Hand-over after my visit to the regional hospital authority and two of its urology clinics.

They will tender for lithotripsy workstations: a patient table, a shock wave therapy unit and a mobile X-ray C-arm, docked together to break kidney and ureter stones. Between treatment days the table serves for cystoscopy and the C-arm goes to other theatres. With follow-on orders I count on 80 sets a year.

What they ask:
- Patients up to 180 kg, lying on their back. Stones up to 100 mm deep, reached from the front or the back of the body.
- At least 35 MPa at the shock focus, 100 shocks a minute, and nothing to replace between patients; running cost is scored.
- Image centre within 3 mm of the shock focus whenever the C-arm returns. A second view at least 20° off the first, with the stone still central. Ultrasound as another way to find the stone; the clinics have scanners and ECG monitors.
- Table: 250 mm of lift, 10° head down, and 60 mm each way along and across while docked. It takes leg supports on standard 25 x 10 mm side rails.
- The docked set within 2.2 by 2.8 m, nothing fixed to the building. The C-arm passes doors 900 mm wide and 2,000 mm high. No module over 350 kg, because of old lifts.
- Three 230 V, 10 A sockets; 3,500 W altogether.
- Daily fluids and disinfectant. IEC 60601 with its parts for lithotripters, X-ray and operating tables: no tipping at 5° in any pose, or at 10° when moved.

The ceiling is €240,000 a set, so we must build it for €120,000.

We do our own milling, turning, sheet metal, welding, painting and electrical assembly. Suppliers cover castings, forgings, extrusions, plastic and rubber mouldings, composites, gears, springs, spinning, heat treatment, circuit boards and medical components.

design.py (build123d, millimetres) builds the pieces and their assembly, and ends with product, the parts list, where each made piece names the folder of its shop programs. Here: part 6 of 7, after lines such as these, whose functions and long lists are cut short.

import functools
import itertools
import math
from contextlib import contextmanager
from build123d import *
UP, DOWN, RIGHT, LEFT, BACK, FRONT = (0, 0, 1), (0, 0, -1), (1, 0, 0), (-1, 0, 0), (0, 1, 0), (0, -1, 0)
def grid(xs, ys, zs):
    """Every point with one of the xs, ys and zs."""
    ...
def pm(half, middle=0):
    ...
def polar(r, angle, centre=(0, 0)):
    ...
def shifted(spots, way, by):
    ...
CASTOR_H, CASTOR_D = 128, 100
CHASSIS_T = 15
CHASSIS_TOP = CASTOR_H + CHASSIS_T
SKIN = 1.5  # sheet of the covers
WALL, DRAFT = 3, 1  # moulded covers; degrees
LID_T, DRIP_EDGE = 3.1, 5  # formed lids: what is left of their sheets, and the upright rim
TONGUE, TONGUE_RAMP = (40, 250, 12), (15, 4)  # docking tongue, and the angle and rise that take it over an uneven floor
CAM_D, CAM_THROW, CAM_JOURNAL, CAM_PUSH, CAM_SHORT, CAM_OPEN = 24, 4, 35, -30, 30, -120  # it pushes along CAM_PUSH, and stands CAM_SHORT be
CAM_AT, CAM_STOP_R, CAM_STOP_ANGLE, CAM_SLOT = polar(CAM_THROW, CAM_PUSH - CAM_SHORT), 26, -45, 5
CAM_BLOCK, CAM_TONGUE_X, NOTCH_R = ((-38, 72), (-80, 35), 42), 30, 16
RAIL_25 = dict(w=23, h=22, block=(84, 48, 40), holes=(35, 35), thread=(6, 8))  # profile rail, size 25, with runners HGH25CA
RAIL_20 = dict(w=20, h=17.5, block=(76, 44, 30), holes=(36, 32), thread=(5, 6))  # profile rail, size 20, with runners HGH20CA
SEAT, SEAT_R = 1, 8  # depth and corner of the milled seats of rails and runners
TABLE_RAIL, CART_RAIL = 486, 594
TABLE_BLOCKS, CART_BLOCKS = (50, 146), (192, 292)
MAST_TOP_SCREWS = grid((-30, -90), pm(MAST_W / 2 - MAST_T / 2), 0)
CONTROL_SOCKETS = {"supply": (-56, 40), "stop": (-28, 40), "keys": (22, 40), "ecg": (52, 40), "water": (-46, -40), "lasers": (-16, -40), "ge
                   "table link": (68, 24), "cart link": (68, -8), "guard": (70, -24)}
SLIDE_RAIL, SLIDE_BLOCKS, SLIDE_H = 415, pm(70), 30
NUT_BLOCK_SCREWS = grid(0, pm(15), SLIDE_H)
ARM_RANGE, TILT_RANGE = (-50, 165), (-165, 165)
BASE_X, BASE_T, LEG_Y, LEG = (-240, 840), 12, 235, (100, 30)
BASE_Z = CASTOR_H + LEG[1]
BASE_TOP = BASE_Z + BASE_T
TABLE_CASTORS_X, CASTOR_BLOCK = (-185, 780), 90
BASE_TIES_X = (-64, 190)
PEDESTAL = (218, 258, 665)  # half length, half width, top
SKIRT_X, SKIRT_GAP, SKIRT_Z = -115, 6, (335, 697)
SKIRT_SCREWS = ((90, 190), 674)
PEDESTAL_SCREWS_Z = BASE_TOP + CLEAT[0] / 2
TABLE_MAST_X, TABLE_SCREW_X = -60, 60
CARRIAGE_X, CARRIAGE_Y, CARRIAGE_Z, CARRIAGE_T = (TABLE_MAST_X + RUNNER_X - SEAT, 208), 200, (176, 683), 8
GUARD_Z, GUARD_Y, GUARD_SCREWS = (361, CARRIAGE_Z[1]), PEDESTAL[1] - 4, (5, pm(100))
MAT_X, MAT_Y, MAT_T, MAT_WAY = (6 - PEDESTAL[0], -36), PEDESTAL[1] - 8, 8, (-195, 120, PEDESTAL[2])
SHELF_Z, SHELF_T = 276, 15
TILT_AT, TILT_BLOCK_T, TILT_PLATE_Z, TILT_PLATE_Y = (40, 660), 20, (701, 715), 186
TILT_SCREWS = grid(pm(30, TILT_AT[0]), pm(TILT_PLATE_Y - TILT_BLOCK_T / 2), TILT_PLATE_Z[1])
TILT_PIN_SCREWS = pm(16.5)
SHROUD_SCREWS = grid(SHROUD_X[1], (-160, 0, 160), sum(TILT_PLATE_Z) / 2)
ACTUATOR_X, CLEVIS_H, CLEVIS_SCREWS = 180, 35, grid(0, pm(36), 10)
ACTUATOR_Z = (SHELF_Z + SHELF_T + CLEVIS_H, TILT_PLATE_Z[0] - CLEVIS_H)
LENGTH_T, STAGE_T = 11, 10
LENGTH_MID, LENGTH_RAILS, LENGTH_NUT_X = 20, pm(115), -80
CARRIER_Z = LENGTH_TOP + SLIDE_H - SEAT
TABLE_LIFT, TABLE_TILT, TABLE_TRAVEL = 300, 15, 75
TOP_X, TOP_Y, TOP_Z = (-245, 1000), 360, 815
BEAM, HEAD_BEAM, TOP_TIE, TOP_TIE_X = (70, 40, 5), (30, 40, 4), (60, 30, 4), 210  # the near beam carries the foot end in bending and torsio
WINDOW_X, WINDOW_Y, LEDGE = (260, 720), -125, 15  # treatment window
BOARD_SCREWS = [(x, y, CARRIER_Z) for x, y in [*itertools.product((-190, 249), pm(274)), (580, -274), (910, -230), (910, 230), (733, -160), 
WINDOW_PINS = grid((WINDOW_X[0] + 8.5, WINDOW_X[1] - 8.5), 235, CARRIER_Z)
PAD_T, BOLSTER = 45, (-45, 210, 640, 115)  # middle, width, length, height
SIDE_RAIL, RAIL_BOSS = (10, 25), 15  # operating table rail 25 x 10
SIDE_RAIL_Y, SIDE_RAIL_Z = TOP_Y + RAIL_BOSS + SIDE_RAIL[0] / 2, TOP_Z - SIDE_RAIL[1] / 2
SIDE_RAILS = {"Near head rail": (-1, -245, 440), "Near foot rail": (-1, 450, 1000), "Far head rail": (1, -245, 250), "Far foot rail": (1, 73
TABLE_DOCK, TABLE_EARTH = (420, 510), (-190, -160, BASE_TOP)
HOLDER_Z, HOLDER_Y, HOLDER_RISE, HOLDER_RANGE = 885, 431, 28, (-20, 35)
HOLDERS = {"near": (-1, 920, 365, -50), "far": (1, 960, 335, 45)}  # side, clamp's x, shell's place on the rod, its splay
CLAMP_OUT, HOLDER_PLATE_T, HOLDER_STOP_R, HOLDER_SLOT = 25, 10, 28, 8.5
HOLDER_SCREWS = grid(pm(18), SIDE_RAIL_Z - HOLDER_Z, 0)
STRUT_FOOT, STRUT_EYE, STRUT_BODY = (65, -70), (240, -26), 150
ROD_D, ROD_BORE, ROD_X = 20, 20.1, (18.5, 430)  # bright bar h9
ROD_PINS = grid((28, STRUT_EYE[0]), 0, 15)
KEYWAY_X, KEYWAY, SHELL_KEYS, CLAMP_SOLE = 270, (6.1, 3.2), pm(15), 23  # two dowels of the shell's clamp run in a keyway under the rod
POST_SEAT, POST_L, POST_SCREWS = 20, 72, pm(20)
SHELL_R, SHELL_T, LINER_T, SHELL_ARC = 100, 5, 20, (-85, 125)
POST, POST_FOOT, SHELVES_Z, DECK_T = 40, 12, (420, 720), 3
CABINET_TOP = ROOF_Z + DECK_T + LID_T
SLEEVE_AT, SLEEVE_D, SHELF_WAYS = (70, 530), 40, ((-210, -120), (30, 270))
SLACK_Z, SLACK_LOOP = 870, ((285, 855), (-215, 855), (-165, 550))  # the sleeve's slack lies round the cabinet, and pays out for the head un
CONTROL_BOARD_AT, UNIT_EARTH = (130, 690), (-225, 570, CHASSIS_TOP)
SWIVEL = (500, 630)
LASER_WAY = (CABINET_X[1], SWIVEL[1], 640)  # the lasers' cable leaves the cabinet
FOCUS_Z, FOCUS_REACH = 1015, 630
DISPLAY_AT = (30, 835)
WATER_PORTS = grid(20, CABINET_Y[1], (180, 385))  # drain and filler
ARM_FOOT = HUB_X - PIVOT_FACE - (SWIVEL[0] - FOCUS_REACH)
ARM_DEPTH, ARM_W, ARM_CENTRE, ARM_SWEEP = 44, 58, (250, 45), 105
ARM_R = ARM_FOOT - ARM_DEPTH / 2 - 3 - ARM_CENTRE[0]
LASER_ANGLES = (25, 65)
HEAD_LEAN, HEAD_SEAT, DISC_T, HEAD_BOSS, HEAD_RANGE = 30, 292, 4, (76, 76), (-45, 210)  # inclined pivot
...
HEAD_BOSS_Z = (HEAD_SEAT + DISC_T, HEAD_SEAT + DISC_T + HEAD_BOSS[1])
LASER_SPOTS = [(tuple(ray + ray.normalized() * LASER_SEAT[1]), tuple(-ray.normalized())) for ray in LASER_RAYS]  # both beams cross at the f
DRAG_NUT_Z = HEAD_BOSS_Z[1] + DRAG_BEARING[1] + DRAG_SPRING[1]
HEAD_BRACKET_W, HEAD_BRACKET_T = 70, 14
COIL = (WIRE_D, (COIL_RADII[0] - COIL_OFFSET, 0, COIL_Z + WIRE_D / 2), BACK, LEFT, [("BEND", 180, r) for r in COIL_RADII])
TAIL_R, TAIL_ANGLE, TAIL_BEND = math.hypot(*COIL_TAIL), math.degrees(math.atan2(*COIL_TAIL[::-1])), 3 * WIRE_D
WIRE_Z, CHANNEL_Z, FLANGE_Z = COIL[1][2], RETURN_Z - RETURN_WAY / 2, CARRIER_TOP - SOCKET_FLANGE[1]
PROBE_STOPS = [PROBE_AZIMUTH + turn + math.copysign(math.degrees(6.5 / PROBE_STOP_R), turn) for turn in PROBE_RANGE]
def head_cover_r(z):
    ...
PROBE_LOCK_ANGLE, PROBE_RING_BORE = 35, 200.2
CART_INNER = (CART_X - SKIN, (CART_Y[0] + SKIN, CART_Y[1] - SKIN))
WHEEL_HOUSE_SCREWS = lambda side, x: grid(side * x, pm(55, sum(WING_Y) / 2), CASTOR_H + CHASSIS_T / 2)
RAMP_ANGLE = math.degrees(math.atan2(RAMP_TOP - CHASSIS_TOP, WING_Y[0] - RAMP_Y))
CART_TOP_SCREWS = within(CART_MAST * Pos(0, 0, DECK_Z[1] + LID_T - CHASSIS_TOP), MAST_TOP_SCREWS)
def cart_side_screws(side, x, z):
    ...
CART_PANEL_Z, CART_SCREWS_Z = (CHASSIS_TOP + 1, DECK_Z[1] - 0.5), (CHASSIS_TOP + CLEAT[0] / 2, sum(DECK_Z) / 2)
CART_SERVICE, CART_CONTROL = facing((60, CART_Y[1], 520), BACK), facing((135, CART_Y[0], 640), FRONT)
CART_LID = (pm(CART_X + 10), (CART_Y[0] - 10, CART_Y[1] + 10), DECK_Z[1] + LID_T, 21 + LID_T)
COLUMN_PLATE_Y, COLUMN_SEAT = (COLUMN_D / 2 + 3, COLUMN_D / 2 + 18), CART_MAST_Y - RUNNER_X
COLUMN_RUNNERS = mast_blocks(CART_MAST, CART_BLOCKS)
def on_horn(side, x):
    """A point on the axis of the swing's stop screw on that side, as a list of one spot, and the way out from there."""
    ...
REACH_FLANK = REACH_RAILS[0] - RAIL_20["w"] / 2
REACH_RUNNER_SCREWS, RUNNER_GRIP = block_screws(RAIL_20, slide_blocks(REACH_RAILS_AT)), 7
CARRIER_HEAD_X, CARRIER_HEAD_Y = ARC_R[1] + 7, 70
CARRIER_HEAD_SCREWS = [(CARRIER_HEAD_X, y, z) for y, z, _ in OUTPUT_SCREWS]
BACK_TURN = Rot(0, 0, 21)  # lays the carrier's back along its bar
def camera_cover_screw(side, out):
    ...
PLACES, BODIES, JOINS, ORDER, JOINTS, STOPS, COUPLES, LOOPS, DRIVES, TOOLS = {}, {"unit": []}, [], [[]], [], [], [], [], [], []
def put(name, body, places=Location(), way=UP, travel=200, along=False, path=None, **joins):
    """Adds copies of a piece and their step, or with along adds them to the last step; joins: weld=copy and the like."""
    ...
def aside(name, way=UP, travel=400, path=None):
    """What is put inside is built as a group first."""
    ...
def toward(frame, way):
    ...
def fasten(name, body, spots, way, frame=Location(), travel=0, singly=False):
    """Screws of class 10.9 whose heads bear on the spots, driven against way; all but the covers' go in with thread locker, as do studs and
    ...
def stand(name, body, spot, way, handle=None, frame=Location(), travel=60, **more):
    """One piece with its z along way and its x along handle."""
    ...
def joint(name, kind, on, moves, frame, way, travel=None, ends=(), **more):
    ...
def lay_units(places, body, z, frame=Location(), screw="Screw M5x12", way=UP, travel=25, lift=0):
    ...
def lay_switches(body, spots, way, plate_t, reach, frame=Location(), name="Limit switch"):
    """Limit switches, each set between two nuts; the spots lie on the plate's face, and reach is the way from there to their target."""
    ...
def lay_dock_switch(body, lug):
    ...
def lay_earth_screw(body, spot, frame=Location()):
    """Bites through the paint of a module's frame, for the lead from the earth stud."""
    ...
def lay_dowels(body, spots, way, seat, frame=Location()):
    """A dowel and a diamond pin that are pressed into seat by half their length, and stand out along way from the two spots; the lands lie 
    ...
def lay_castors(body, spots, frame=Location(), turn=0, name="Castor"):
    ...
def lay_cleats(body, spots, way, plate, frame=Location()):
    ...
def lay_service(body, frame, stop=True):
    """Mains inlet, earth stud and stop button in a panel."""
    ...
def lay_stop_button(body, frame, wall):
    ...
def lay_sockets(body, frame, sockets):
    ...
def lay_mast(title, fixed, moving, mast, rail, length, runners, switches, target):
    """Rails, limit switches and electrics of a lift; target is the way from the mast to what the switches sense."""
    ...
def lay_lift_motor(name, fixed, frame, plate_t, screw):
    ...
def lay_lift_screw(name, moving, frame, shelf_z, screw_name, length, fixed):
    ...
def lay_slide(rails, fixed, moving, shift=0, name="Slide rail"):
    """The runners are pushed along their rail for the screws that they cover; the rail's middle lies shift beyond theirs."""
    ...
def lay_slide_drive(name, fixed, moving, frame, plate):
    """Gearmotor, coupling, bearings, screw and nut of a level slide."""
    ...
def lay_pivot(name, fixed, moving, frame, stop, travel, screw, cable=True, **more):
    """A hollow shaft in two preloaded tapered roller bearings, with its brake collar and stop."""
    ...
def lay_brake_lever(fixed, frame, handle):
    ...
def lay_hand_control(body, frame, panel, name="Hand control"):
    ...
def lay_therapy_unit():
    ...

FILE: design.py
def lay_arm():
    pivot, (a, b) = FOCUS * HEAD_PIVOT, HEAD_BOSS_Z
    out, inward = toward(pivot, UP), toward(pivot, DOWN)
    arm = put("Therapy arm", "arm", FOCUS)
    for z, way in ((a, inward), (b - 20, out)):
        put("Bush", "arm", pivot * Pos(0, 0, z), way, 30, press=arm)
    friction = put("Friction disc", "arm", pivot, inward, 20, glue=arm)
    for spot, way in LASER_SPOTS:
        stand("Laser", "arm", spot, way, BACK, FOCUS, 30)
    with aside("head", inward, 100):
        bracket, pin = lay_head()
    for name, z in (("Drag bearing", b), ("Drag spring", b + DRAG_BEARING[1]), ("Drag nut", DRAG_NUT_Z)):
        put(name, "head", pivot * Pos(0, 0, z), out, 30)
    put("Head washer", "head", pivot, out, 30)
    stand("Head lever", "head", (0, 0, b + HEAD_CUP), UP, BACK, pivot, 40)
    joint("head angle", "hinge", "arm", "head", pivot * Pos(0, 0, (a + b) / 2), UP, HEAD_RANGE, [(pin, arm)] * 2, holds_by=[friction, bracket], after=AT_WORK)


def lay_head():
    housing = put("Head housing", "head", FOCUS)
    for a in PORT_ANGLES:
        put("Port plug", "head", FOCUS * aimed(*radial(HEAD_R, a, PORT_Z))[0], (*polar(1, a), 0), 15)
    put("Lens", "head", FOCUS, travel=110)
    with aside("front ring", travel=80):
        put("Front ring", "head", FOCUS)
        for z, way in ((STACK_Z + SEAL_DEPTH / 2, DOWN), (FACING_Z - SEAL_DEPTH / 2, UP)):
            put("Head seal", "head", FOCUS * Pos(0, 0, z), way, 20)
    with aside("membrane", travel=60):
        put("Membrane facing", "head", FOCUS, DOWN, 20, glue=put("Membrane", "head", FOCUS))
    with aside("source", travel=60):
        carrier = put("Coil carrier", "head", FOCUS)
        potted = [carrier, put("Coil", "head", FOCUS, DOWN, 20, glue=carrier), put("Pulse socket", "head", FOCUS * Pos(0, 0, STACK_TOP), travel=40, glue=carrier)]
        layer = put("Potting", "head", FOCUS, DOWN, 20, glue=potted)
        ORDER[-1][-1]["in_place"] = "poured"
        for k in reversed(range(FOILS)):  # laid on with resin under vacuum, so that no air stays between them
            layer = put("Insulating foil", "head", FOCUS * Pos(0, 0, k * FOIL_T), DOWN, 20, glue=layer)
        put("Socket seal", "head", FOCUS * Pos(0, 0, CARRIER_TOP - SEAL_DEPTH / 2), travel=50)
    with aside("rear ring", travel=70):
        put("Rear ring", "head", FOCUS)
        put("Head seal", "head", FOCUS * Pos(0, 0, MEMBRANE_Z + MEMBRANE_T + SEAL_DEPTH / 2), DOWN, 20)
        put("Vacuum fitting", "head", FOCUS * Pos(VACUUM_AT), travel=20)
    fasten("Screw M6x55", "head", STACK_SCREWS, UP, FOCUS)
    fasten("Screw M4x6", "head", [HEAD_EARTH], UP, FOCUS)
    put("Pulse plug", "head", FOCUS * Pos(0, 0, STACK_TOP) * SLEEVE_TURN, travel=30)
    put("Sleeve clamp", "head", FOCUS * SLEEVE_TURN, travel=60)
    fasten("Screw M5x50", "head", shifted(SLEEVE_CLAMP_SCREWS, UP, SLEEVE_CLAMP_TOP - HEAD_REAR), UP, FOCUS * SLEEVE_TURN)
    turn = FOCUS * Rot(0, 0, PROBE_AZIMUTH)
    with aside("probe holder", DOWN, 80):
        pin, lock = lay_probe_holder(turn)
    put("Water cushion", "head", FOCUS, DOWN, 40)
    rim = put("Cushion ring", "head", FOCUS, DOWN, 100)
    fasten("Sunk screw M4x20", "head", CUSHION_SCREWS, DOWN, FOCUS)
    put("Head bumper", "head", FOCUS, DOWN, 100, glue=rim)
    ends = [(pin, fasten("Screw M4x6", "head", *radial(107, a, CUSHION_RING_Z + 6), FOCUS)[0]) for a in PROBE_STOPS]
    joint("probe ring", "hinge", "head", "probe ring", FOCUS * Pos(0, 0, sum(PROBE_RING_Z) / 2), UP, PROBE_RANGE, ends, holds_by=[lock, housing])
    for a in PORT_ANGLES:
        stand("Water fitting", "head", (*polar(PORT_R, a), HEAD_REAR), UP, (*polar(1, a + 180), 0), FOCUS, 30)
    bracket = put("Head bracket", "head", FOCUS, travel=80)
    fasten("Screw M6x25", "head", shifted(HEAD_BRACKET_SCREWS, UP, HEAD_BRACKET_T), UP, FOCUS)
    with aside("head cover", travel=150):
        cover = put("Head cover", "head", FOCUS)
        for a in HEAD_COVER_ANGLES:
            put("Cover spacer", "head", FOCUS * aimed(*radial(HEAD_R + 0.02, a, HEAD_COVER_SCREWS_Z))[0], (*polar(1, a + 180), 0), 10, glue=cover)
        put("Sleeve grommet", "head", FOCUS * SLEEVE_TURN, toward(SLEEVE_TURN, RIGHT), 25, snap=cover)
    for a in HEAD_COVER_ANGLES:
        fasten("Button screw M4x20", "head", *radial(head_cover_r(HEAD_COVER_SCREWS_Z) + 0.05, a, HEAD_COVER_SCREWS_Z), FOCUS)
    pivot = FOCUS * HEAD_PIVOT
    put("Head pin", "head", pivot, toward(pivot, UP), 40)
    TOOLS.append(dict(on=housing, at=list(FOCUS.position), payload_kg=1.5))  # it carries nothing but its water
    return bracket, put("Head stop", "head", pivot * Pos(HEAD_STOP_R, 0, HEAD_SEAT - 13), toward(pivot, UP), 30, press=bracket)


def lay_probe_holder(turn):
    axis, middle = turn * PROBE_AXIS, sum(PROBE_GUIDE) / 2
    holder = put("Probe ring", "probe ring", turn)
    pin = put("Stop pin", "probe ring", turn * Pos(PROBE_STOP_R, 0, PROBE_RING_Z[0] - 8.5), DOWN, 20, press=holder)
    put("Probe guide", "probe ring", turn, travel=60)
    fasten("Screw M5x25", "probe ring", shifted(PROBE_GUIDE_SCREWS, UP, 10), UP, turn)
    with aside("probe", toward(axis, UP), 100):
        slider = put("Probe sleeve", "probe", axis)
        put("Probe", "probe", axis, toward(axis, DOWN), 170)
        fasten("Set screw M4x4", "probe", [(0, -18.98, 310)], FRONT, axis)
    screw = stand("Thumb screw", "probe ring", (0, 36, middle), BACK, RIGHT, axis, 30)
    joint("probe slide", "slide", "probe ring", "probe", axis * Pos(0, 0, middle), DOWN, (0, PROBE_TRAVEL), [(screw, slider)] * 2, holds_by=[screw, slider], after={"park": PARK_RANGE[1]})
    (spot,), way = radial(HEAD_R + 13, PROBE_LOCK_ANGLE, sum(PROBE_RING_Z) / 2)
    return pin, stand("Thumb screw", "probe ring", spot, way, UP, turn, 30)

def lay_table():
    base, middle = "table base", BASE_Z - LEG[1] / 2
    plate = put("Base plate", base)
    legs = put("Base leg", base, [Pos(0, y, middle) for y in pm(LEG_Y)], DOWN, 60, weld=plate)
    put("Base tie", base, [Pos(x, 0, middle) for x in BASE_TIES_X], DOWN, 60, weld=[plate, *legs])
    put("Castor block", base, [Pos(spot) for spot in grid(TABLE_CASTORS_X, pm(LEG_Y), middle)], DOWN, 60, weld=plate)
    tongue = put("Dock tongue", base, TABLE_TONGUE, BACK, 60, weld=legs[1])
    put("Switch lug", base, TABLE_LUG, travel=30, weld=tongue)
    put("Table mast", base, TABLE_MAST, weld=plate)
    for s in (-1, 1):
        lay_cleats(base, grid(PEDESTAL_CLEATS_X, s * (PEDESTAL[1] - SKIN), PEDESTAL_SCREWS_Z), (0, s, 0), plate)
    lay_cleats(base, grid(SKIN - PEDESTAL[0], BACK_CLEATS_Y, PEDESTAL_SCREWS_Z), LEFT, plate)
    lay_castors(base, grid(TABLE_CASTORS_X, pm(LEG_Y), CASTOR_H), turn=215)
    lay_earth_screw(base, TABLE_EARTH)
    lay_dock_switch(base, TABLE_LUG)
    lay_mast("table", base, "lift", TABLE_MAST, "Table lift rail", TABLE_RAIL, TABLE_BLOCKS, TABLE_SWITCHES_Z, CARRIAGE_X[0] - TABLE_MAST_X)
    screw_at = Pos(TABLE_SCREW_X, 0, BASE_TOP)
    motor = lay_lift_motor("table lift", base, screw_at, BASE_T, "Screw M8x40")
    with aside("lift carriage", travel=520):
        carriage = put("Lift carriage", "lift")
        put("Lift shelf", "lift", way=RIGHT, travel=260, weld=carriage)
        corners = [Pos(CARRIAGE_X[0] + CARRIAGE_T, s * (CARRIAGE_Y - CARRIAGE_T), BASE_TOP + z) * Rot(90 + 90 * s, 0, 0) for s in (-1, 1) for z in TABLE_BLOCKS]
        put("Carriage gusset", "lift", corners, RIGHT, 260, weld=carriage)
        rest = put("Tilt rest", "lift", way=RIGHT, travel=30, weld=carriage)
        lay_lift_screw("table lift", "lift", screw_at, SHELF_Z, "Table lift screw", TABLE_SCREW_L, base)
        lower = Pos(ACTUATOR_X, 0, SHELF_Z + SHELF_T)
        put("Clevis", "lift", lower, travel=80)
        fasten("Screw M8x20", "lift", CLEVIS_SCREWS, UP, lower)
    fasten("Screw M6x14", "lift", shifted(block_screws(RAIL_25, mast_blocks(TABLE_MAST, TABLE_BLOCKS)), RIGHT, CARRIAGE_T - SEAT), RIGHT)
    for s in (-1, 1):
        put("Carriage guard", "lift", Pos(0, 0, sum(GUARD_Z) / 2) * Rot(90 - 90 * s, 0, 0), (0, s, 0), 40)
        fasten("Button screw M5x10", "lift", *guard_screws(s, SKIN))
    fasten("Sunk screw M6x25", "table lift screw", [(0, 0, THRUST_FOOT_Z)], DOWN, screw_at, 50)
    joint("table lift", "slide", base, "lift", Pos(TABLE_MAST_X + 15, 0, BASE_TOP + sum(TABLE_BLOCKS) / 2), UP, (0, TABLE_LIFT))
    DRIVES.append(dict(joint="table lift", by=motor, rated=4200, peak=7000, speed=10))
    tilt_plate = lay_tilt(rest)
    stand("Cord grommet", base, TABLE_SWITCH_WAY, RIGHT, travel=15, press=put("Pedestal housing", base, way=RIGHT, travel=500))
    for s in (-1, 1):
        fasten("Button screw M5x10", base, grid(PEDESTAL_CLEATS_X, s * PEDESTAL[1], PEDESTAL_SCREWS_Z), (0, s, 0))
    with aside("pedestal back", LEFT, 220):
        back = put("Pedestal back", base)
        lay_service(base, TABLE_SERVICE)
        lay_sockets(base, TABLE_SERVICE, TABLE_SOCKETS)
        stand("Cord grommet", base, shifted([MAT_WAY], DOWN, SKIN)[0], DOWN, travel=15, press=back)
    fasten("Button screw M5x10", base, grid(-PEDESTAL[0], BACK_CLEATS_Y, PEDESTAL_SCREWS_Z), LEFT)
    fasten("Button screw M5x12", base, MAST_TOP_SCREWS, UP, Pos(TABLE_MAST_X, 0, PEDESTAL[2]))
    put("Safety mat", base, path=[[0, 0, 6], [-200, 0, 0]], glue=back)
    lay_hand_control(base, TABLE_CONTROL, back)
    put("Pedestal skirt", "lift", way=RIGHT, travel=360)
    for s in (-1, 1):
        put("Skirt spacer", "lift", aimed(grid(SKIRT_SCREWS[0], s * CARRIAGE_Y, SKIRT_SCREWS[1]), (0, s, 0)), UP, 60)
        fasten("Screw M6x70", "lift", grid(SKIRT_SCREWS[0], s * (PEDESTAL[1] + SKIRT_GAP), SKIRT_SCREWS[1]), (0, s, 0))
    put("Tilt shroud", "tilt", way=RIGHT, travel=230)
    fasten("Button screw M5x10", "tilt", shifted(SHROUD_SCREWS, RIGHT, SKIN), RIGHT)
    lay_stages(tilt_plate)
    lay_top()
    for name in HOLDERS:
        lay_leg_holder(name)
    return tongue


def lay_clevis_pin(body, z, path=None):
    stand("Clevis pin", body, (ACTUATOR_X, -25, z), FRONT, RIGHT, travel=60, path=path)
    put("Clevis clip", body, Plane((ACTUATOR_X, 25.22, z), x_dir=RIGHT, z_dir=BACK).location, LEFT, 25)


def lay_tilt(rest):
    foot, upper = Pos(ACTUATOR_X, 0, ACTUATOR_Z[0]), Pos(ACTUATOR_X, 0, TILT_PLATE_Z[0]) * Rot(0, 180, 0)
    actuator = [put("Tilt actuator", "actuator", foot, path=[[-15, 0, 0], [0, 0, 420]]), put("Tilt actuator rod", "actuator rod", foot, along=True)]
    lay_clevis_pin("lift", ACTUATOR_Z[0])
    with aside("tilt yoke", travel=120):
        plate = put("Tilt plate", "tilt")
        for y in pm(TILT_PLATE_Y - TILT_BLOCK_T / 2):
            lug = put("Tilt block", "tilt", Pos(0, y, 0), DOWN, 40)
            stand("Bush", "tilt", (TILT_AT[0], y - TILT_BLOCK_T / 2, TILT_AT[1]), BACK, travel=30, press=lug)
        fasten("Screw M10x30", "tilt", TILT_SCREWS, UP)
        put("Clevis", "tilt", upper, DOWN, 60)
        fasten("Screw M8x20", "tilt", CLEVIS_SCREWS, UP, upper)
        lay_switches("tilt", LENGTH_SWITCHES, UP, TILT_PLATE_Z[1] - TILT_PLATE_Z[0], SLIDE_H)
    for s in (-1, 1):
        put("Thrust washer", "lift", aimed([(TILT_AT[0], s * (TILT_PLATE_Y + 0.1), TILT_AT[1])], (0, s, 0)), DOWN, 60)
        stand("Tilt pin", "lift", (TILT_AT[0], s * CARRIAGE_Y, TILT_AT[1]), (0, s, 0), RIGHT, travel=45)
        fasten("Screw M5x12", "lift", grid([TILT_AT[0] + x for x in TILT_PIN_SCREWS], s * (CARRIAGE_Y + 5), TILT_AT[1]), (0, s, 0))
    lay_clevis_pin("tilt", ACTUATOR_Z[1], [[0, -60, 0], [0, 0, -60], [80, 0, 0]])
    joint("table tilt", "hinge", "lift", "tilt", Pos(TILT_AT[0], 0, TILT_AT[1]), FRONT, (0, TABLE_TILT), [(plate, rest)], holds_by=actuator, after={"table lift": 80})
    joint("actuator swing", "hinge", "lift", "actuator", foot, FRONT, (-1, 3))
    joint("actuator stroke", "slide", "actuator", "actuator rod", foot * Pos(0, 0, 200), UP, (-1, 40))
    LOOPS.append(dict(between=["actuator rod", "tilt"], at=[ACTUATOR_X, 0, ACTUATOR_Z[1]], axis=list(FRONT)))
    DRIVES.append(dict(joint="table tilt", by=actuator, rated=2240, peak=2800, speed=1.5, brake=True))
    return plate


def lay_stages(tilt_plate):
    lay_slide(LENGTH_RAILS_AT, "tilt", "length")
    lay_slide_drive("table length", "tilt", "length", LENGTH_DRIVE, tilt_plate)
    with aside("length stage", travel=80):
        plate = put("Length plate", "length")
        lay_switches("length", CROSS_SWITCHES, UP, LENGTH_T, SLIDE_H - SEAT)
    fasten("Screw M5x16", "length", shifted(block_screws(RAIL_20, slide_blocks(LENGTH_RAILS_AT)) + within(LENGTH_DRIVE, NUT_BLOCK_SCREWS), UP, LENGTH_T), UP)
    for turn in (0, 180):
        put("Apron", "length", Rot(0, 0, turn), travel=80)
        fasten("Button screw M5x10", "length", shifted(apron_screws(turn), UP, SKIN), UP)
    lay_slide(CROSS_RAILS_AT, "length", "top")
    lay_slide_drive("table cross", "length", "top", CROSS_DRIVE, plate)
    joint("table length", "slide", "tilt", "length", Pos(LENGTH_MID, 0, TILT_PLATE_Z[1] + 10), RIGHT, pm(TABLE_TRAVEL))
    joint("table cross", "slide", "length", "top", Pos(LENGTH_MID, 0, CARRIER_Z - 20), FRONT, pm(TABLE_TRAVEL), after={"table roll": 200})


def lay_sandwich(body, name, core, skin):
    board = put(name, body)
    put(skin, body, way=DOWN, travel=20, glue=put(core, body, way=DOWN, travel=30, glue=board))
    return board


def lay_top():
    with aside("top frame", travel=100):
        carrier = put("Top carrier", "top")
        near, head, foot = (put(name, "top", way=way, travel=80, weld=carrier) for name, way in (("Near beam", FRONT), ("Far head beam", BACK), ("Far foot beam", BACK)))
        put("Head beam", "top", way=LEFT, travel=60, weld=[carrier, near, head])
        put("Foot beam", "top", Pos(TOP_X[1], 0, BEAM_Z), RIGHT, 90, weld=[carrier, near, foot])
        put("Top tie", "top", way=DOWN, travel=40, weld=[carrier, near, head])
        for (name, (s, _, _)), beam in zip(SIDE_RAILS.items(), (near, near, head, foot)):
            put("Rail boss", "top", aimed(grid(rail_bosses(name), s * TOP_Y, SIDE_RAIL_Z), (0, s, 0)), (0, s, 0), 20, weld=beam)
        for x, s, way, beam in ((BEAM_START, -1, LEFT, near), (BEAM_START, 1, LEFT, head), (WINDOW_X[0] - 5, 1, RIGHT, head), (WINDOW_X[1] + 5, 1, LEFT, foot)):
            put("Beam cap", "top", facing((x, s * (TOP_Y - BEAM[0] / 2), BEAM_Z), way), travel=50, weld=beam)
        put("Stop pin", "top", [Pos(spot) for spot in WINDOW_PINS], travel=25, press=carrier)
    fasten("Sunk screw M5x14", "top", shifted(CARRIER_SCREWS, UP, STAGE_T - SEAT), UP)
    with aside("table board", travel=60):
        board = lay_sandwich("top", "Table board", "Foot core", "Foot skin")
    fasten("Sunk screw M6x25", "top", BOARD_SCREWS, DOWN, travel=230)
    for name, (s, _, _) in SIDE_RAILS.items():
        out = (0, s, 0)
        put(name, "top", Plane((0, s * SIDE_RAIL_Y, SIDE_RAIL_Z), x_dir=RIGHT, z_dir=out).location, out, 40)
        fasten("Sunk screw M8x22", "top", grid(rail_bosses(name), s * (SIDE_RAIL_Y + SIDE_RAIL[0] / 2), SIDE_RAIL_Z), out)
    put("Safety edge", "top", way=BACK, travel=60, glue=head)
    mat = put("Table pad", "top", Pos(0, 0, TOP_Z), travel=60, glue=board)  # hook-and-loop tape
    put("Bolster", "top", Pos(BOLSTER[0], 0, TOP_Z + PAD_T), travel=60, rests=mat)
    with aside("window", travel=100):
        put("Window pad", "window", Pos(0, 0, TOP_Z), travel=60, glue=lay_sandwich("window", "Window board", "Window core", "Window skin"))  # hook-and-loop tape
    joint("window", "slide", "top", "window", Pos(sum(WINDOW_X) / 2, 100, TOP_Z), UP, (0, 1000), loose=True)  # it is lifted off its two pins and laid aside
    TOOLS.append(dict(on=board, at=[650, -150, TOP_Z + PAD_T], payload_kg=180))  # a patient's centre of mass, with the legs in the holders


def lay_leg_holder(name):
    s, x, along, splay = HOLDERS[name]
    leg, cylinder, piston = f"{name} leg", f"{name} strut", f"{name} strut rod"
    frame = Plane((x, s * HOLDER_Y, HOLDER_Z), x_dir=RIGHT, z_dir=FRONT).location
    out, side, rod = (0, 0, -s), (0, s, 0), frame * Rot(0, 0, HOLDER_RISE)
    eye = Vector(*STRUT_EYE).rotate(Axis.Z, HOLDER_RISE) - Vector(*STRUT_FOOT)
    strut = frame * Pos(STRUT_FOOT) * Rot(0, 0, math.degrees(math.atan2(eye.Y, eye.X)))
    put("Rail clamp", "top", Pos(x, s * SIDE_RAIL_Y, SIDE_RAIL_Z) * Rot(0, 0, 90 - 90 * s), RIGHT, 200)
    stand("Star knob", "top", (x, s * SIDE_RAIL_Y, SIDE_RAIL_Z - SIDE_RAIL[1] / 2 - 20), DOWN, RIGHT, travel=40)
    with aside(f"{name} holder plate", side, 60):
        plate = put("Holder plate", "top", frame * Pos(0, 0, s * (HOLDER_GAP + HOLDER_PLATE_T / 2)))
        pin = stand("Holder stop", "top", (0, -HOLDER_STOP_R, s * (HOLDER_GAP + HOLDER_PLATE_T)), out, RIGHT, frame, 25, press=plate)
        stand("Strut stud", "top", (*STRUT_FOOT, s * HOLDER_GAP), out, RIGHT, frame)
        stand("Strut nut", "top", (*STRUT_FOOT, s * (HOLDER_GAP + HOLDER_PLATE_T)), (0, 0, s), RIGHT, frame, 20)
    fasten("Screw M8x25", "top", shifted(HOLDER_SCREWS, UP, s * HOLDER_GAP), out, frame)
    with aside(f"{name} leg holder", side, 60):
        hub = put("Holder hub", leg, rod)
        bar = put("Holder rod", leg, rod, toward(rod, RIGHT), 40)
        for spot, piece in zip(ROD_PINS, (hub, put("Strut collar", leg, rod, toward(rod, RIGHT), 220))):
            stand("Rod pin", leg, spot, UP, RIGHT, rod, 40, press=[piece, bar])
        pair = [put("Strut cylinder", cylinder, strut, toward(rod, FRONT), 40), put("Strut rod", piston, strut, along=True)]
        fasten("Screw M8x30", leg, [(*STRUT_EYE, 15)], UP, rod)
    stand("Holder pin", "top", (0, 0, s * HOLDER_GAP), out, RIGHT, frame, 70)
    stand("Holder nut", "top", (0, 0, s * (HOLDER_GAP + HOLDER_PLATE_T)), (0, 0, s), RIGHT, frame, 20)
    put("Strut clip", "top", frame * Plane((*STRUT_FOOT, -s * 6.12), x_dir=RIGHT, z_dir=out).location, LEFT, 14)
    clamp = frame * Pos(polar(along, HOLDER_RISE))
    with aside(f"{name} shell clamp", toward(rod, RIGHT), 130):
        keys = [rod * place for place in aimed(grid([along + x for x in SHELL_KEYS], -CLAMP_SOLE, 0), BACK)]
        put("Stop pin", leg, keys, toward(rod, FRONT), 25, press=put("Shell clamp", leg, clamp))
    post = Pos(clamp.position + Vector(0, 0, POST_SEAT)) * Rot(0, 0, splay)
    with aside(f"{name} shell", travel=50):
        put("Shell post", leg, post)
        shell = put("Leg shell", leg, post * Pos(0, 0, POST_L + SHELL_R), travel=40)
        fasten("Button screw M5x12", leg, grid(POST_SCREWS, 0, POST_L + SHELL_T + 0.12), UP, post)
        put("Leg liner", leg, post * Pos(0, 0, POST_L + SHELL_R), toward(post, RIGHT), 320, glue=shell)
    for y, handle in ((0, -35), (POST_SEAT + 12, -8)):
        stand("Lock lever", leg, (0, y, -s * (30 + ROD_D / 2)), out, (*polar(1, handle), 0), clamp)
    joint(leg, "hinge", "top", leg, frame, UP, HOLDER_RANGE, [(pin, hub)] * 2, holds_by=pair)
    joint(piston, "hinge", "top", piston, strut, UP, (-30, 40))
    joint(cylinder, "slide", piston, cylinder, strut * Pos(PISTON_X, 0, 0), RIGHT, (STRUT_IN, STRUT_OUT))
    LOOPS.append(dict(between=[cylinder, leg], at=list((rod * Pos(STRUT_EYE)).position), axis=list(FRONT)))


def lay_cart():
    floor = put("Cart floor", "cart", CART)
    put("Leg cap", "cart", CART, FRONT, 40, weld=put("Cart leg", "cart", CART, DOWN, 60, weld=floor))
    beam = put("Cart beam", "cart", CART, weld=floor)
    sides = put("Ramp side", "cart", [CART * Pos(x, 0, 0) for x in pm(CART_LEG[0] / 2 - 5)], weld=[floor, beam])
    put("Ramp top", "cart", CART * Pos(0, RAMP_Y, CHASSIS_TOP) * Rot(RAMP_ANGLE, 0, 0), weld=sides)
    tongue = put("Cart tongue", "cart", CART_TONGUE, FRONT, 60, weld=beam)
    put("Switch lug", "cart", CART_LUG, travel=30, weld=tongue)
    mast = CART * CART_MAST
    put("Cart mast", "cart", mast, weld=floor)
    for s in (-1, 1):
        lay_cleats("cart", *cart_side_screws(s, CART_INNER[0], CART_SCREWS_Z[0]), floor, CART)
    lay_cleats("cart", grid(CART_FRONT_SCREWS_X, CART_INNER[1][0], CART_SCREWS_Z[0]), FRONT, floor, CART)
    for k in range(WEIGHTS):
        put("Counterweight", "cart", CART * Pos(0, 0, -k * WEIGHT_T), DOWN, 30)
    fasten("Screw M10x90", "cart", shifted(WEIGHT_SCREWS, DOWN, WEIGHTS * WEIGHT_T), DOWN, CART)
    lay_castors("cart", CART_CASTORS[:2], CART, 90, "Free castor")  # the brakes are at tail and nose, where a foot reaches them
    lay_castors("cart", CART_CASTORS[2:], CART, 90)
    lay_earth_screw("cart", CART_EARTH, CART)
    stand("Cord grommet", "cart", CART_BEAM_WAY, FRONT, frame=CART, travel=12, press=beam)
    lay_dock_switch("cart", CART_LUG)
    put("Nose castor", "cart", CART * Pos(NOSE_CASTOR) * Rot(0, 0, 120), DOWN, 40)
    lay_mast("cart", "cart", "column", mast, "Cart lift rail", CART_RAIL, CART_BLOCKS, CART_SWITCHES_Z, CART_MAST_Y - COLUMN_PLATE_Y[1])
    screw_at = CART * Pos(*CART_SCREW_AT, CHASSIS_TOP) * Rot(0, 0, 180)
    motor = lay_lift_motor("C-arm lift", "cart", screw_at, CHASSIS_T, "Screw M8x45")
    with aside("column", travel=600):
        plate = put("Column plate", "column", CART)
        shelf, _ = (put(name, "column", CART, FRONT, 60, weld=plate) for name in ("Column shelf", "Column saddle"))
        lay_dowels("column", COLUMN_DOWELS, UP, shelf, CART)
        lay_lift_screw("C-arm lift", "column", screw_at, COLUMN_SHELF_Z, "Cart lift screw", CART_SCREW_L, "cart")
        put("Column", "column", CART, travel=120)
        fasten("Screw M6x30", "column", COLUMN_SCREWS, DOWN, CART)
    fasten("Screw M6x20", "column", shifted(block_screws(RAIL_25, COLUMN_RUNNERS), FRONT, COLUMN_SEAT - COLUMN_PLATE_Y[0]), FRONT, CART)
    fasten("Sunk screw M6x25", "C-arm lift screw", [(0, 0, THRUST_FOOT_Z)], DOWN, screw_at, 50)
    joint("C-arm lift", "slide", "cart", "column", mast * Pos(15, 0, sum(CART_BLOCKS) / 2), UP, CART_LIFT, after=UNDOCKED)
    DRIVES.append(dict(joint="C-arm lift", by=motor, rated=4200, peak=7000, speed=10))
    lay_units(IN_CART, "cart", CHASSIS_TOP, CART, travel=400)
    front = put("Cart front", "cart", CART, travel=650)
    stand("Cord grommet", "cart", CART_SWITCH_WAY, FRONT, frame=CART, travel=12, press=front)
    with aside("cart housing", BACK, 450):
        put("Cart housing", "cart", CART)
        lay_service("cart", CART * CART_SERVICE, stop=False)
        lay_sockets("cart", CART * CART_SERVICE, CART_SOCKETS)
    with aside("cart deck", travel=250):
        put("Cart deck", "cart", CART)
        put("Cord grommet", "cart", CART * Pos(*CART_CORD_AT, CART_LID[2]), travel=15, press=put("Cart lid", "cart", CART, travel=40))
        lay_units({"Keypad": (*KEYPAD_AT, 0)}, "cart", CART_LID[2], CART, "Screw M5x16")
        lay_stop_button("cart", CART * Pos(*CART_STOP_AT, CART_LID[2]), LID_T)
        put("Push handle", "cart", CART, travel=60)
        fasten("Screw M8x25", "cart", shifted(PUSH_HANDLE_FEET, UP, DECK_Z[0] - DECK_Z[1]), DOWN, CART)
    fasten("Button screw M5x22", "cart", CART_TOP_SCREWS, UP, CART)
    fasten("Button screw M5x10", "cart", grid(CART_FRONT_SCREWS_X, CART_Y[0], CART_SCREWS_Z), FRONT, CART)
    for s in (-1, 1):
        fasten("Button screw M5x10", "cart", *cart_side_screws(s, CART_X, CART_SCREWS_Z), CART)
        put("Wheel house", "cart", CART * Pos(0, sum(WING_Y) / 2, 0) * Rot(0, 0, 90 - 90 * s), (s, 0, 0), 180)
        fasten("Button screw M5x12", "cart", WHEEL_HOUSE_SCREWS(s, WING_X), (s, 0, 0), CART)
    lay_hand_control("cart", CART * CART_CONTROL, front, "Exposure switch")
    lay_cross_arm()
    lay_arc()
    return tongue


def lay_cross_arm():
    cap = put("Column cap", "column", CART, travel=40)
    fasten("Sunk screw M6x25", "column", shifted(CAP_SCREWS, UP, SLEW_Z - COLUMN_TOP), UP, CART)
    settings = []
    for s in (1, -1):
        settings += fasten("Set screw M6x30", "column", *on_horn(s, LOCK_BAR[0] / 2 + 30), CART)
        (spot,), way = on_horn(s, HORN_X[1])
        stand("Setting nut", "column", spot, way, Vector(UP).cross(Vector(way)), CART, 20)
    put("Slewing inner", "column", CART, travel=40)
    put("Slewing outer", "swing", CART, along=True)
    fasten("Screw M5x25", "column", shifted(SLEW_INNER_SCREWS, UP, SLEW_H - SLEW_BORES[1]), UP, CART)
    with aside("cross arm", travel=100):
        tube = put("Cross arm", "cross arm", CART)
        put("Cross arm face", "cross arm", CART, FRONT, 40, weld=tube)
        put("Cross arm end", "cross arm", CART, BACK, 40, weld=tube)
        stand("Reach handle", "cross arm", (CROSS_ARM / 2, REACH_MID, AXIS_Z), RIGHT, BACK, CART, weld=tube)
        pole = put("Monitor pole", "cross arm", CART * Pos(0, POLE_Y, 0), weld=tube)
        arm = put("Monitor arm", "cross arm", CART, weld=pole)
        stand("Monitor handle", "cross arm", (0, MONITOR_ARM_Y[0] + 6, POLE_TOP), DOWN, RIGHT, CART, 30, weld=arm)
        lugs = put("Reach stop", "cross arm", [CART * Pos(0, nose[1] + way[1] * (BUFFER_NOSE + REACH_STOP[1] / 2), CROSS_ARM_FOOT) for nose, way in REACH_BUFFERS], DOWN, 30, weld=tube)
        stand("Cable bush", "cross arm", (0, POLE_Y, POLE_TOP + 3), UP, frame=CART, travel=110, press=arm)
        stand("Cable bush", "cross arm", (-21, POLE_Y, POLE_WAY_Z), LEFT, frame=CART, travel=15, press=pole)
        buffers = []
        for (nose, way), lug in zip(REACH_BUFFERS, lugs):
            buffers.append(stand("Reach buffer", "cross arm", nose, way, RIGHT, CART, 40, glue=lug))
            stand("Buffer nut", "cross arm", shifted([nose], way, BUFFER_NOSE + REACH_STOP[1])[0], way, RIGHT, CART, 35, glue=buffers[-1])
        lay_slide([CART * rail for rail in REACH_RAILS_AT], "cross arm", "swing", REACH_MID, "Reach rail")
        with aside("swing plate", DOWN, 40):
            plate = put("Swing plate", "swing", CART)
            lug = put("Swing block", "swing", CART, DOWN, 30, weld=plate)
            put("Reach block", "swing", CART, UP, 30, weld=plate)
            anvil = put("Reach anvil", "swing", CART, UP, 30, weld=plate)
        fasten("Screw M5x12", "swing", shifted(REACH_RUNNER_SCREWS, DOWN, RUNNER_GRIP), DOWN, CART)
    fasten("Screw M5x25", "swing", shifted(SLEW_OUTER_SCREWS, UP, SLEW_BORES[1]), DOWN, CART, 80, singly=True)
    lock = stand("Lock lever", "swing", (0, SWING_RIM + 30, SWING_LOCK_Z), BACK, LEFT, CART, 40)
    joint("C-arm swing", "hinge", "column", "swing", CART * Pos(0, 0, SLEW_Z + SLEW_H / 2), UP, pm(SWING), [(lug, screw) for screw in settings], holds_by=[lock, cap], after=UNDOCKED)
    put("Reach hood", "swing", CART)
    for s in (-1, 1):
        fasten("Button screw M5x12", "swing", grid(s * (HOOD[0] + HOOD_T), HOOD_SCREWS_Y, sum(SWING_PLATE_Z) / 2), (s, 0, 0), CART)
    lock = stand("Lock lever", "swing", (REACH_FLANK - 30, 0, REACH_LOCK_Z), LEFT, BACK, CART)
    joint("C-arm reach", "slide", "swing", "cross arm", CART * Pos(0, 0, SWING_PLATE_Z[1] + 20), FRONT, REACH_RANGE, [(anvil, buffer) for buffer in buffers], holds_by=[lock, "Reach rail-1"])
    lay_pivot("C-arm tilt", "cross arm", "carrier", CART * TILT_PIVOT, "Tilt stop", TILT_RANGE, "Screw M8x25", cable=False, after=UNDOCKED)
    lay_brake_lever("cross arm", CART * TILT_PIVOT, RIGHT)
    place = CART * Pos(0, MONITOR_Y, MONITOR_Z)
    tape = put("Screen tape", "cross arm", place, FRONT, 20, glue=put("Monitor", "cross arm", place, travel=60))
    put("Monitor screen", "cross arm", place, FRONT, 20, glue=tape)
    put("Radiation lamp", "cross arm", place * Pos(LAMP_AT), travel=20)
    fasten("Screw M6x12", "cross arm", shifted(MONITOR_SCREWS, DOWN, 3), DOWN, place, 150)
    for y, way in zip(MONITOR_ARM_Y, (FRONT, BACK)):
        stand("Arm plug", "cross arm", (0, y, MONITOR_Z - MONITOR_ARM / 2), way, RIGHT, CART, 20, press=arm)


def lay_cheek(s):
    with aside("near cheek" if s > 0 else "far cheek", (s, 0, 0), 60):
        put("Carrier cheek", "carrier", ARC * Pos(0, 0, s * (CARRIER_W + CHEEK_T) / 2))
        places = [Plane((*polar(GROOVE_R, a), s * CARRIER_W / 2), x_dir=(*polar(1, a + 180 * k), 0), z_dir=(0, 0, -s)).location for k, a in enumerate(ROLLER_ANGLES)]
        rollers = put("Track roller", "carrier", [ARC * place for place in places], (-s, 0, 0), 30)  # set to the outer and the inner flank in turn
        put("Roller nut", "carrier", [ARC * place * Pos(0, 0, -CHEEK_T - 6) for place in places], (s, 0, 0), 20)
    return rollers

def lay_arc():
    outside = lambda spots, s: fasten("Button screw M8x25", "carrier", shifted(spots, UP, s * (CARRIER_W / 2 + CHEEK_T)), (0, 0, s), ARC)
    put("Carrier head", "carrier", ARC, FRONT, 60)
    fasten("Screw M10x50", "carrier", shifted(CARRIER_HEAD_SCREWS, RIGHT, CARRIER_BACK - CARRIER_HEAD_X - 36), LEFT, ARC)
    rollers = lay_cheek(-1)
    outside(CHEEK_SCREWS, -1)
    put("Carrier back", "carrier", ARC * BACK_TURN.inverse(), RIGHT, 100)
    outside(BACK_SCREWS, -1)
    with aside("arc", RIGHT, 200):
        arc = put("Arc", "arc", ARC)
        put("Trim weight", "arc", ARC, FRONT, 60)
        ORDER[-1][-1]["turn"] = {"at": list(ARC.position), "axis": list(toward(ARC, UP)), "angle": 92 - TRIM_ANGLES[0]}
        for a in TRIM_SCREW_ANGLES:
            fasten("Sunk screw M6x20", "arc", *radial(ARC_R[1], a, 0), ARC)
        for name in ("Upper end plate", "Lower end plate"):
            put(name, "arc", X_RAY, FRONT, 40, weld=arc)
        put("Arc handle", "arc", ARC, RIGHT, 40, weld=arc)
        for s in (1, -1):
            floor = put("Floor track", "arc", ARC * Pos(0, 0, s * (FLOOR_Z - FLOOR_T / 2)), (s, 0, 0), 30, glue=arc)
            for name in ("Inner track", "Outer track"):
                put(name, "arc", ARC * Pos(0, 0, s * (ARC_W - GROOVE_DEPTH) / 2), (s, 0, 0), 30, glue=arc)
            heads = fasten("Screw M6x10", "arc", shifted(ORBIT_STOPS, UP, s * FLOOR_Z), (0, 0, s), ARC)
    lay_cheek(1)
    outside(CHEEK_SCREWS + BACK_SCREWS, 1)
    for s in (1, -1):
        stand("Orbit detent", "carrier", (*polar(GROOVE_R, DETENT_ANGLE), s * (FLOOR_Z + 0.5)), (0, 0, s), RIGHT, ARC, 40)
    stand("Lock anvil", "carrier", (*polar(GROOVE_R, ORBIT_LOCK_ANGLE), FLOOR_Z + 0.03), UP, RIGHT, ARC, 40)
    stand("Anvil nut", "carrier", (*polar(GROOVE_R, ORBIT_LOCK_ANGLE), CARRIER_W / 2 + CHEEK_T), UP, RIGHT, ARC, 20)
    lock = stand("Lock lever", "carrier", (*polar(GROOVE_R, ORBIT_LOCK_ANGLE), -FLOOR_Z - 30), DOWN, FRONT, ARC)
    joint("C-arm orbit", "hinge", "carrier", "arc", ARC, UP, ORBIT_RANGE, [(rollers[0], heads[0]), (rollers[-1], heads[1])], holds_by=[lock, floor], after=UNDOCKED)
    with aside("intensifier", FRONT, 100):
        holder = put("Intensifier holder", "arc", X_RAY)
        put("Grab ring", "arc", X_RAY, travel=40, weld=holder)
        put("Intensifier shell", "arc", X_RAY, DOWN, 60)
        tube = put("Intensifier", "arc", X_RAY, DOWN, 230)
        fasten("Screw M6x30", "arc", INTENSIFIER_SCREWS, UP, X_RAY)
        lay_units({"Camera": (0, 0, 0)}, "arc", HOLDER_PLATE_Z[1], X_RAY)
        with aside("grid", DOWN, 40):
            cover = put("Grid plate", "arc", X_RAY, travel=30, glue=(rim := put("Grid ring", "arc", X_RAY)))
            put("Scatter grid", "arc", X_RAY, travel=30, glue=cover)
        fasten("Sunk screw M4x25", "arc", GRID_SCREWS, DOWN, X_RAY)
        put("Grid bumper", "arc", X_RAY, DOWN, 20, glue=rim)
    fasten("Screw M8x30", "arc", HOLDER_PLATE_SCREWS, BACK, X_RAY)
    put("Camera cover", "arc", X_RAY, travel=220)
    for s in (-1, 1):
        fasten("Button screw M4x12", "arc", *camera_cover_screw(s, WALL), X_RAY)
    put("Monoblock", "arc", X_RAY, FRONT, 100)
    fasten("Screw M8x30", "arc", MONOBLOCK_SCREWS, BACK, X_RAY)
    lay_units({"Collimator": (0, 0, 90)}, "arc", MONOBLOCK_Z[1], X_RAY)
    window = put("Beam window", "arc", X_RAY, travel=20, glue=put("Tube hood", "arc", X_RAY, travel=140))
    put("Tube bumper", "arc", X_RAY, travel=20, glue=window)
    put("Tube pan", "arc", X_RAY, DOWN, 210)
    put("Tube band", "arc", X_RAY, FRONT, 320)
    for s in (-1, 1):
        fasten("Button screw M4x12", "arc", BAND_SPOTS(s, BAND_X), (s, 0, 0), X_RAY)
    TOOLS.append(dict(on=tube, at=[COLUMN_AT[0], BEAM_Y, INTENSIFIER_Z[0]], payload_kg=1))  # it carries no load but a drape or target


AT_WORK = {"table cross": TABLE_TRAVEL, "table length": -20, "park": PARK_RANGE[1], "probe ring": 45}  # the arm is swung over or under the table before the patient lies down
ON_FOCUS = {"C-arm swing": -SWING, "C-arm reach": WORK_REACH, "C-arm lift": FOCUS_Z - AXIS_Z}
ORBIT_VIEW = {"C-arm orbit": 20, "C-arm lift": round(ON_FOCUS["C-arm lift"] + (ARC_Y - BEAM_Y) * math.tan(math.radians(20 / 2)), 1)}  # the lift keeps the orbited beam on the focus
UNDOCKED = {"dock clamp": CAM_OPEN, "C-arm roll": CART_ROLL}  # docked, the table and the therapy unit leave the C-arm only a part of its ranges


def lay_out():
    """The therapy unit stands; the table and the C-arm are clamped in its two docks."""
    table_dock, cart_dock = lay_therapy_unit()
    with aside("table", FRONT, TABLE_ROLL):
        tongue = lay_table()
    tip = CHASSIS_TOP + 0.1 + TONGUE[2]
    lock = stand("Lock lever", "unit", (*TABLE_DOCK, tip + 30), UP, RIGHT)
    joint("table roll", "slide", "unit", "table base", Pos(*TABLE_DOCK, tip - 6), FRONT, (0, TABLE_ROLL), [(tongue, table_dock)], comes_out=True, holds_by=[lock, tongue])
    with aside("C-arm", BACK, CART_ROLL):
        tongue = lay_cart()
    with aside("dock clamp", travel=80):
        cam = put("Dock cam", "dock clamp", CAM_PLACE)
        pin = put("Stop pin", "dock clamp", CAM_PLACE * Pos(*polar(CAM_STOP_R, CAM_STOP_ANGLE), DOCK_HUB_Z[0] - 4), DOWN, 25, press=cam)
        stand("Dock lever", "dock clamp", (-DOCK_ROD_THREAD, 0, 0), RIGHT, frame=CAM_PLACE * DOCK_ROD, travel=30)
        stand("Dock grip", "dock clamp", (DOCK_ROD_L - 2 * DOCK_ROD_THREAD, 0, 0), RIGHT, frame=CAM_PLACE * DOCK_ROD, travel=30)
    put("Clevis clip", "dock clamp", CAM_PLACE * Pos(0, 0, CAM_CLIP_Z + 0.02), LEFT, 25)
    joint("dock clamp", "hinge", "unit", "dock clamp", CAM_PLACE * Pos(0, 0, (CAM_Z[1] + CAM_BLOCK[2]) / 2), UP, (CAM_OPEN, 0), [(pin, cart_dock), (cam, tongue)], holds_by=[cam, tongue])
    joint("C-arm roll", "slide", "unit", "cart", CAM_PLACE * Pos(CAM_TONGUE_X, 0, TONGUE[2] / 2), BACK, (0, CART_ROLL), [(tongue, cart_dock)], comes_out=True, holds_by=[cam, tongue], after={"dock clamp": CAM_OPEN})


def from_the_root(joints):
    """The joints, each after the one that moves the body it stands on."""
    done, bodies = [], {"unit"}
    while len(done) < len(joints):
        done += [j for j in joints if j["on"] in bodies and j["moves"] not in bodies]
        bodies |= {j["moves"] for j in done}
    return done


def copies(name, piece):
    return [place * piece for place in PLACES[name]]


MAINS, POWER, SIGNAL, PULSE, WATER = (7, "black rubber"), (6, "black rubber"), (4, "grey rubber"), (10, "#8a2a22 plastic"), (8, "#6fa3cf plastic")
LEAD, VACUUM = (2, "black rubber"), (4, "#d3dae2 plastic")
TAIL, EARTH, CORD, SLEEVE, HOSE = (WIRE_D, "copper"), (3, "#8fb02c plastic"), (5, "black rubber"), (SLEEVE_D, "#d3dae2 plastic"), (HOSE_D, "#6b7890 plastic")


def cable(kind, *runs):
    """A cable through corners, bent round each of them; a run is a body, a frame and the corners that this body holds."""
    corners = [(body, Vector(p)) for body, frame, *spots in runs for p in within(frame, spots)]
    legs = [b[1] - a[1] for a, b in zip(corners, corners[1:])]
    turns = [math.tan(math.radians(a.get_angle(b)) / 2) for a, b in zip(legs, legs[1:])]
    wanted = [0, *(4 * kind[0] * turn for turn in turns), 0]
    room = [min(1, (leg.length - 1) / (a + b + 0.01)) for leg, a, b in zip(legs, wanted, wanted[1:])]
    through = [(*corners[0], legs[0])]
    for k, (body, p) in enumerate(corners[1:-1]):
        back = wanted[k + 1] * min(room[k:k + 2])
        through += [(body, p - legs[k].normalized() * back, legs[k]), (body, p + legs[k + 1].normalized() * back, legs[k + 1])][:1 + (back > 0.5)]
    through.append((*corners[-1], legs[-1]))
    return {"d": kind[0], "finish": kind[1], "through": [[body, [round(v, 1) for v in p], [round(v, 3) for v in way.normalized()]] for body, p, way in through]}


def plug(sockets, name, out=44):
    """Two corners that leave a board's socket, in the frame of the plate under it."""
    return (*sockets[name], 16), (*sockets[name], out)


def cord(body, control, *inside):
    """From a hand control, in a hanging loop, through its grommet."""
    x, y, _ = CORD_AT
    return cable(CORD, (body, control, (0, -45, 10), (0, -100, 22), (x / 2, -100, 22), (x, y, 24), (x, y, -24)), *inside)


def behind(frame, spot, run, body="unit"):
    """The first run of a lead that leaves the back of a panel's socket."""
    return body, frame * Pos(spot), (0, 0, -14), (0, 0, -run)


def earth_lug(spot):
    """The last two corners of a lead that ends on a frame's earth screw."""
    return shifted([spot], UP, 50)[0], shifted([spot], UP, 6.7)[0]


def unit_cables():
    at = lambda *spots: ("unit", Location(), *spots)
    board = lambda name, out=60: ("unit", Pos(*CONTROL_BOARD_AT, SHELVES_Z[1]), *plug(CONTROL_SOCKETS, name, out)[::-1])
    head = lambda *spots: ("head", FOCUS, *spots)
    mouth, outside = (radial(r, *HEAD_SLEEVE_AT)[0][0] for r in (SLEEVE_CLAMP_X[0] - 2, 215))
    foot, (vx, vy, _) = (200, 520, 600), ON_TRAY["Valve block"]
    port = lambda name, side, z: grid(vx + VALVES[name], vy + side * VALVE_PORT[0], (CHASSIS_TOP + SKIN + VALVE_PORT[1], z))
    fitting = lambda a, r: (*polar(r, a), HEAD_REAR + 17)
    return [
        cable(SLEEVE, at(foot, *((*corner, SLACK_Z) for corner in (foot[:2], *SLACK_LOOP, SLEEVE_AT)), (*SLEEVE_AT, 1190)), head(outside, mouth)),
        cable(MAINS, at((-238, 600, 510), (-205, 600, 510), (-205, 525, 490), (-170, 525, 300), (-170, 640, 290), (-170, 640, 243))),
        cable(EARTH, at((-240, 600, 535), (-222, 600, 535), (-222, 650, 520), (-248, 650, 520))),
        cable(EARTH, at((-248, 650, 518), (-228, 650, 505), (-200, 532, 480), (-200, 532, 260), *earth_lug(UNIT_EARTH))),
        cable(EARTH, at(*earth_lug(UNIT_EARTH)[::-1], (-190, 500, 300), (220, 500, 340), (215, 515, foot[2]))),
        cable(EARTH, head(mouth, (45, -52, 262), (*HEAD_EARTH[:2], 260), (*HEAD_EARTH[:2], STACK_TOP + 4))),
        cable(TAIL, head(COIL[1], (0, 0, WIRE_Z), (0, 0, SOCKET_STEM[1]))),
        cable(TAIL, head((COIL_TAIL[0], 0, WIRE_Z), (*COIL_TAIL, WIRE_Z), (*COIL_TAIL, RETURN_Z), (*polar(SOCKET_STEM[0] / 2, TAIL_ANGLE), RETURN_Z))),
        cable(VACUUM, head(*shifted([VACUUM_AT], UP, 16), (*VACUUM_AT[:2], 282), (-10, -42, 282), (42, -56, 282), mouth)),
        cable(VACUUM, at((186, 790, 322), (186, 790, 388), (196, 534, 388), (196, 534, foot[2]))),
        cable(LEAD, head((*BUMPER_WAY, CUSHION_RING_Z), (*BUMPER_WAY, 266), (40, -54, 268), mouth)),
        cable(LEAD, at((208, 528, foot[2]), (240, 520, 590), (240, 520, 785)), board("guard", 65)),
        cable(SIGNAL, behind(UNIT_SERVICE, ECG_AT, 370), at((110, 820, 755))),
        cable(MAINS, at((-130, 640, 243), (-130, 640, 285), (-150, 525, 320), (-195, 525, 470), (-228, 690, 470), (-228, 700, 588), (-170, 700, 588), (52, 750, 588), (52, 765, 540))),
        cable(MAINS, at((-110, 650, 243), (-110, 650, 280), (-135, 520, 330), (-135, 520, 810), (0, 780, 810), (0, 780, 753))),
        cable(POWER, at((0, 810, 753), (0, 810, 795)), board("supply", 75)),
        cable(SIGNAL, at((-232, 600, 870), (-205, 600, 870), (-190, 620, 822)), board("stop", 102)),
        cord("unit", UNIT_CONTROL, at((DISPLAY_AT[0] - 5, DISPLAY_AT[1], 940), (DISPLAY_AT[0] - 5, DISPLAY_AT[1], CABINET_TOP))),
        cable(SIGNAL, at((DISPLAY_AT[0] + 5, DISPLAY_AT[1], CABINET_TOP), (DISPLAY_AT[0] + 5, DISPLAY_AT[1], 1040), (DISPLAY_AT[0] + 5, 890, 1040), (DISPLAY_AT[0] + 5, 890, 800)), board("keys", 80)),
        *(cable(SIGNAL, behind(UNIT_SERVICE, spot, 60), at((-150, y, 828)), board(name, 108))
          for name, spot, y in zip(("table link", "cart link"), UNIT_SOCKETS["Link socket"], (660, 700))),
        cable(SIGNAL, at((192, 820, 743), (192, 820, 780)), board("ecg")),
        cable(SIGNAL, at((-30, 496, 880), (-30, 496, 800), (20, 600, 775)), board("fan", 55)),
        cable(POWER, at((60, 575, 214), (60, 575, 260), (84, 520, 320), (84, 520, 765)), board("water", 45)),
        cable(SIGNAL, at((28, 575, 214), (28, 575, 245), (10, 660, 245), (10, 660, 210))),
        cable(SIGNAL, at((-10, 660, 190), (-30, 660, 190), (-30, 700, 385), (10, 740, 385), (10, 740, 344))),
        cable(SIGNAL, at((108, 575, 160), (150, 575, 160), (150, 690, 160), (180, 690, 160))),
        cable(SIGNAL, at((215, 710, 200), (215, 758, 200))),
        cable(POWER, at((212, 765, 500), (212, 765, 580), (225, 710, 580), (300, 710, 580), (300, 600, 660), (250, 530, 680), (250, 530, 770)), board("generator", 50)),
        cable(SIGNAL, at((212, 750, 500), (212, 750, 535), (185, 650, 535), (164, 635, 535))),
        cable(SIGNAL, at((212, 780, 500), (212, 780, 565), (52, 795, 565), (52, 795, 540))),
        cable(POWER, at((52, 735, 540), (52, 735, 596), (-125, 635, 596), (-125, 635, 571))),
        cable(POWER, at((-35, 635, 571), (-35, 635, 598), (130, 635, 598), (130, 635, 571))),
        cable(POWER, at((-35, 650, 560), (-35, 700, 560), (90, 700, 490), (90, 765, 490), (110, 765, 490))),
        cable(POWER, at((52, 725, 540), (52, 725, 585), (5, 670, 585), (-12, 656, 562), (-24, 645, 562))),
        cable(POWER, at((-125, 650, 560), (-125, 700, 560), (-125, 700, 465), (82, 700, 465), (82, 750, 465), (110, 750, 465))),
        cable(POWER, at((-110, 635, 562), (-80, 635, 585), (-35, 626, 598), (112, 620, 598), (112, 620, 559.5))),
        cable(PULSE, at((140, 645, 566), (200, 692, 590), (290, 692, 590), (290, 555, 520), (200, 520, 520), foot)),
        cable(PULSE, head(mouth, (*polar(PLUG_OUT, HEAD_SLEEVE_AT[0]), mouth[2]))),
        *(cable(WATER, head(mouth, (36, -30, 294), fitting(a, 28)[:2] + (294,), fitting(a, 58), fitting(a, PORT_R - 15))) for a in PORT_ANGLES),
        cable(WATER, at(*shifted(WATER_PORTS[:1], FRONT, 24), (20, 835, WATER_PORTS[0][2]))),
        cable(WATER, at(*shifted(WATER_PORTS[1:], FRONT, 24), (20, 840, 390), (40, 783, 396), (40, 783, 364))),
        *(cable(WATER, at(*port(name, -1, z), (*at_foot, z + 60), (*at_foot, foot[2]))) for name, z, at_foot in (("fill", 270, (190, 520)), ("drain", 290, (200, 510)), ("vent", 310, (210, 522)))),
        cable(WATER, at(*port("drain", 1, 396), (50, 770, 396), (50, 770, 364))),
        cable(WATER, at(*port("vent", 1, 330), (205, 730, 375), (205, 790, 375), (205, 790, 334))),
        cable(WATER, at((115, 740, 175), (145, 740, 175), (145, 660, 182), (110, 660, 182))),
        cable(WATER, at((90, 660, 224), (90, 660, 260), (150, 720, 260), (182, 768, 260))),
        cable(WATER, at((237, 790, 300), (272, 790, 300), (280, 680, 280), (250, 680, 280))),
        cable(WATER, at((215, 570, 190), (215, 536, 190), (150, 536, 235), *port("fill", 1, 235)[::-1])),
        cable(SIGNAL, ("unit", Pos(*CONTROL_BOARD_AT, SHELVES_Z[1]), *plug(CONTROL_SOCKETS, "lasers", 38)), at((230, 540, 758), (262, 535, 758), (262, 535, LASER_WAY[2]), (280, *LASER_WAY[1:]), (*SWIVEL, LASER_WAY[2])),
              ("hub", Pos(*SWIVEL, 0), (0, 0, 925), (94, -45, 935), (95, -45, FOCUS_Z - 20), (95, 0, FOCUS_Z)), ("arm", FOCUS, (ARM_FOOT - 66, 0, 0), (ARM_FOOT - 62, 58, 15), (ARM_FOOT - 28, 40, 62), *((x, 36, z) for x, z in
              (polar(ARM_R, a, ARM_CENTRE) for a in range(10, LASER_ANGLES[1] - 10, 15))), *laser_lead(1))),
        cable(SIGNAL, ("arm", FOCUS, *laser_lead(0))),
    ]


def link_cables():
    """The two leads that tie the docked modules' stop circuits together; they are unplugged to undock"""
    to_table, to_cart = (within(UNIT_SERVICE * Pos(spot), grid(0, 0, (3, 45))) for spot in UNIT_SOCKETS["Link socket"])
    table, cart = (within(frame * Pos(sockets["Link socket"][0]), grid(0, 0, (60, 3))) for frame, sockets in ((TABLE_SERVICE, TABLE_SOCKETS), (CART * CART_SERVICE, CART_SOCKETS)))
    floor = [(x, y, CORD[0] / 2 + 0.5) for x, y in ((-305, 760), (-305, 980), (250, 1130), (400, 1480), (560, 1700), cart[0][:2])]
    return [cable(CORD, ("unit", Location(), *to_table, (-305, 560, 220), (-300, 260, 220), *table)), cable(CORD, ("unit", Location(), *to_cart, *floor, *cart))]


def laser_lead(k):
    """From the arm's flank to a laser's side."""
    (x, z), (spot, way) = polar(ARM_R, LASER_ANGLES[k], ARM_CENTRE), LASER_SPOTS[k]
    side = Vector(spot) + Vector(way) * 16
    return [(x, 36, z), (side.X, 36, side.Z), (side.X, 10, side.Z)]
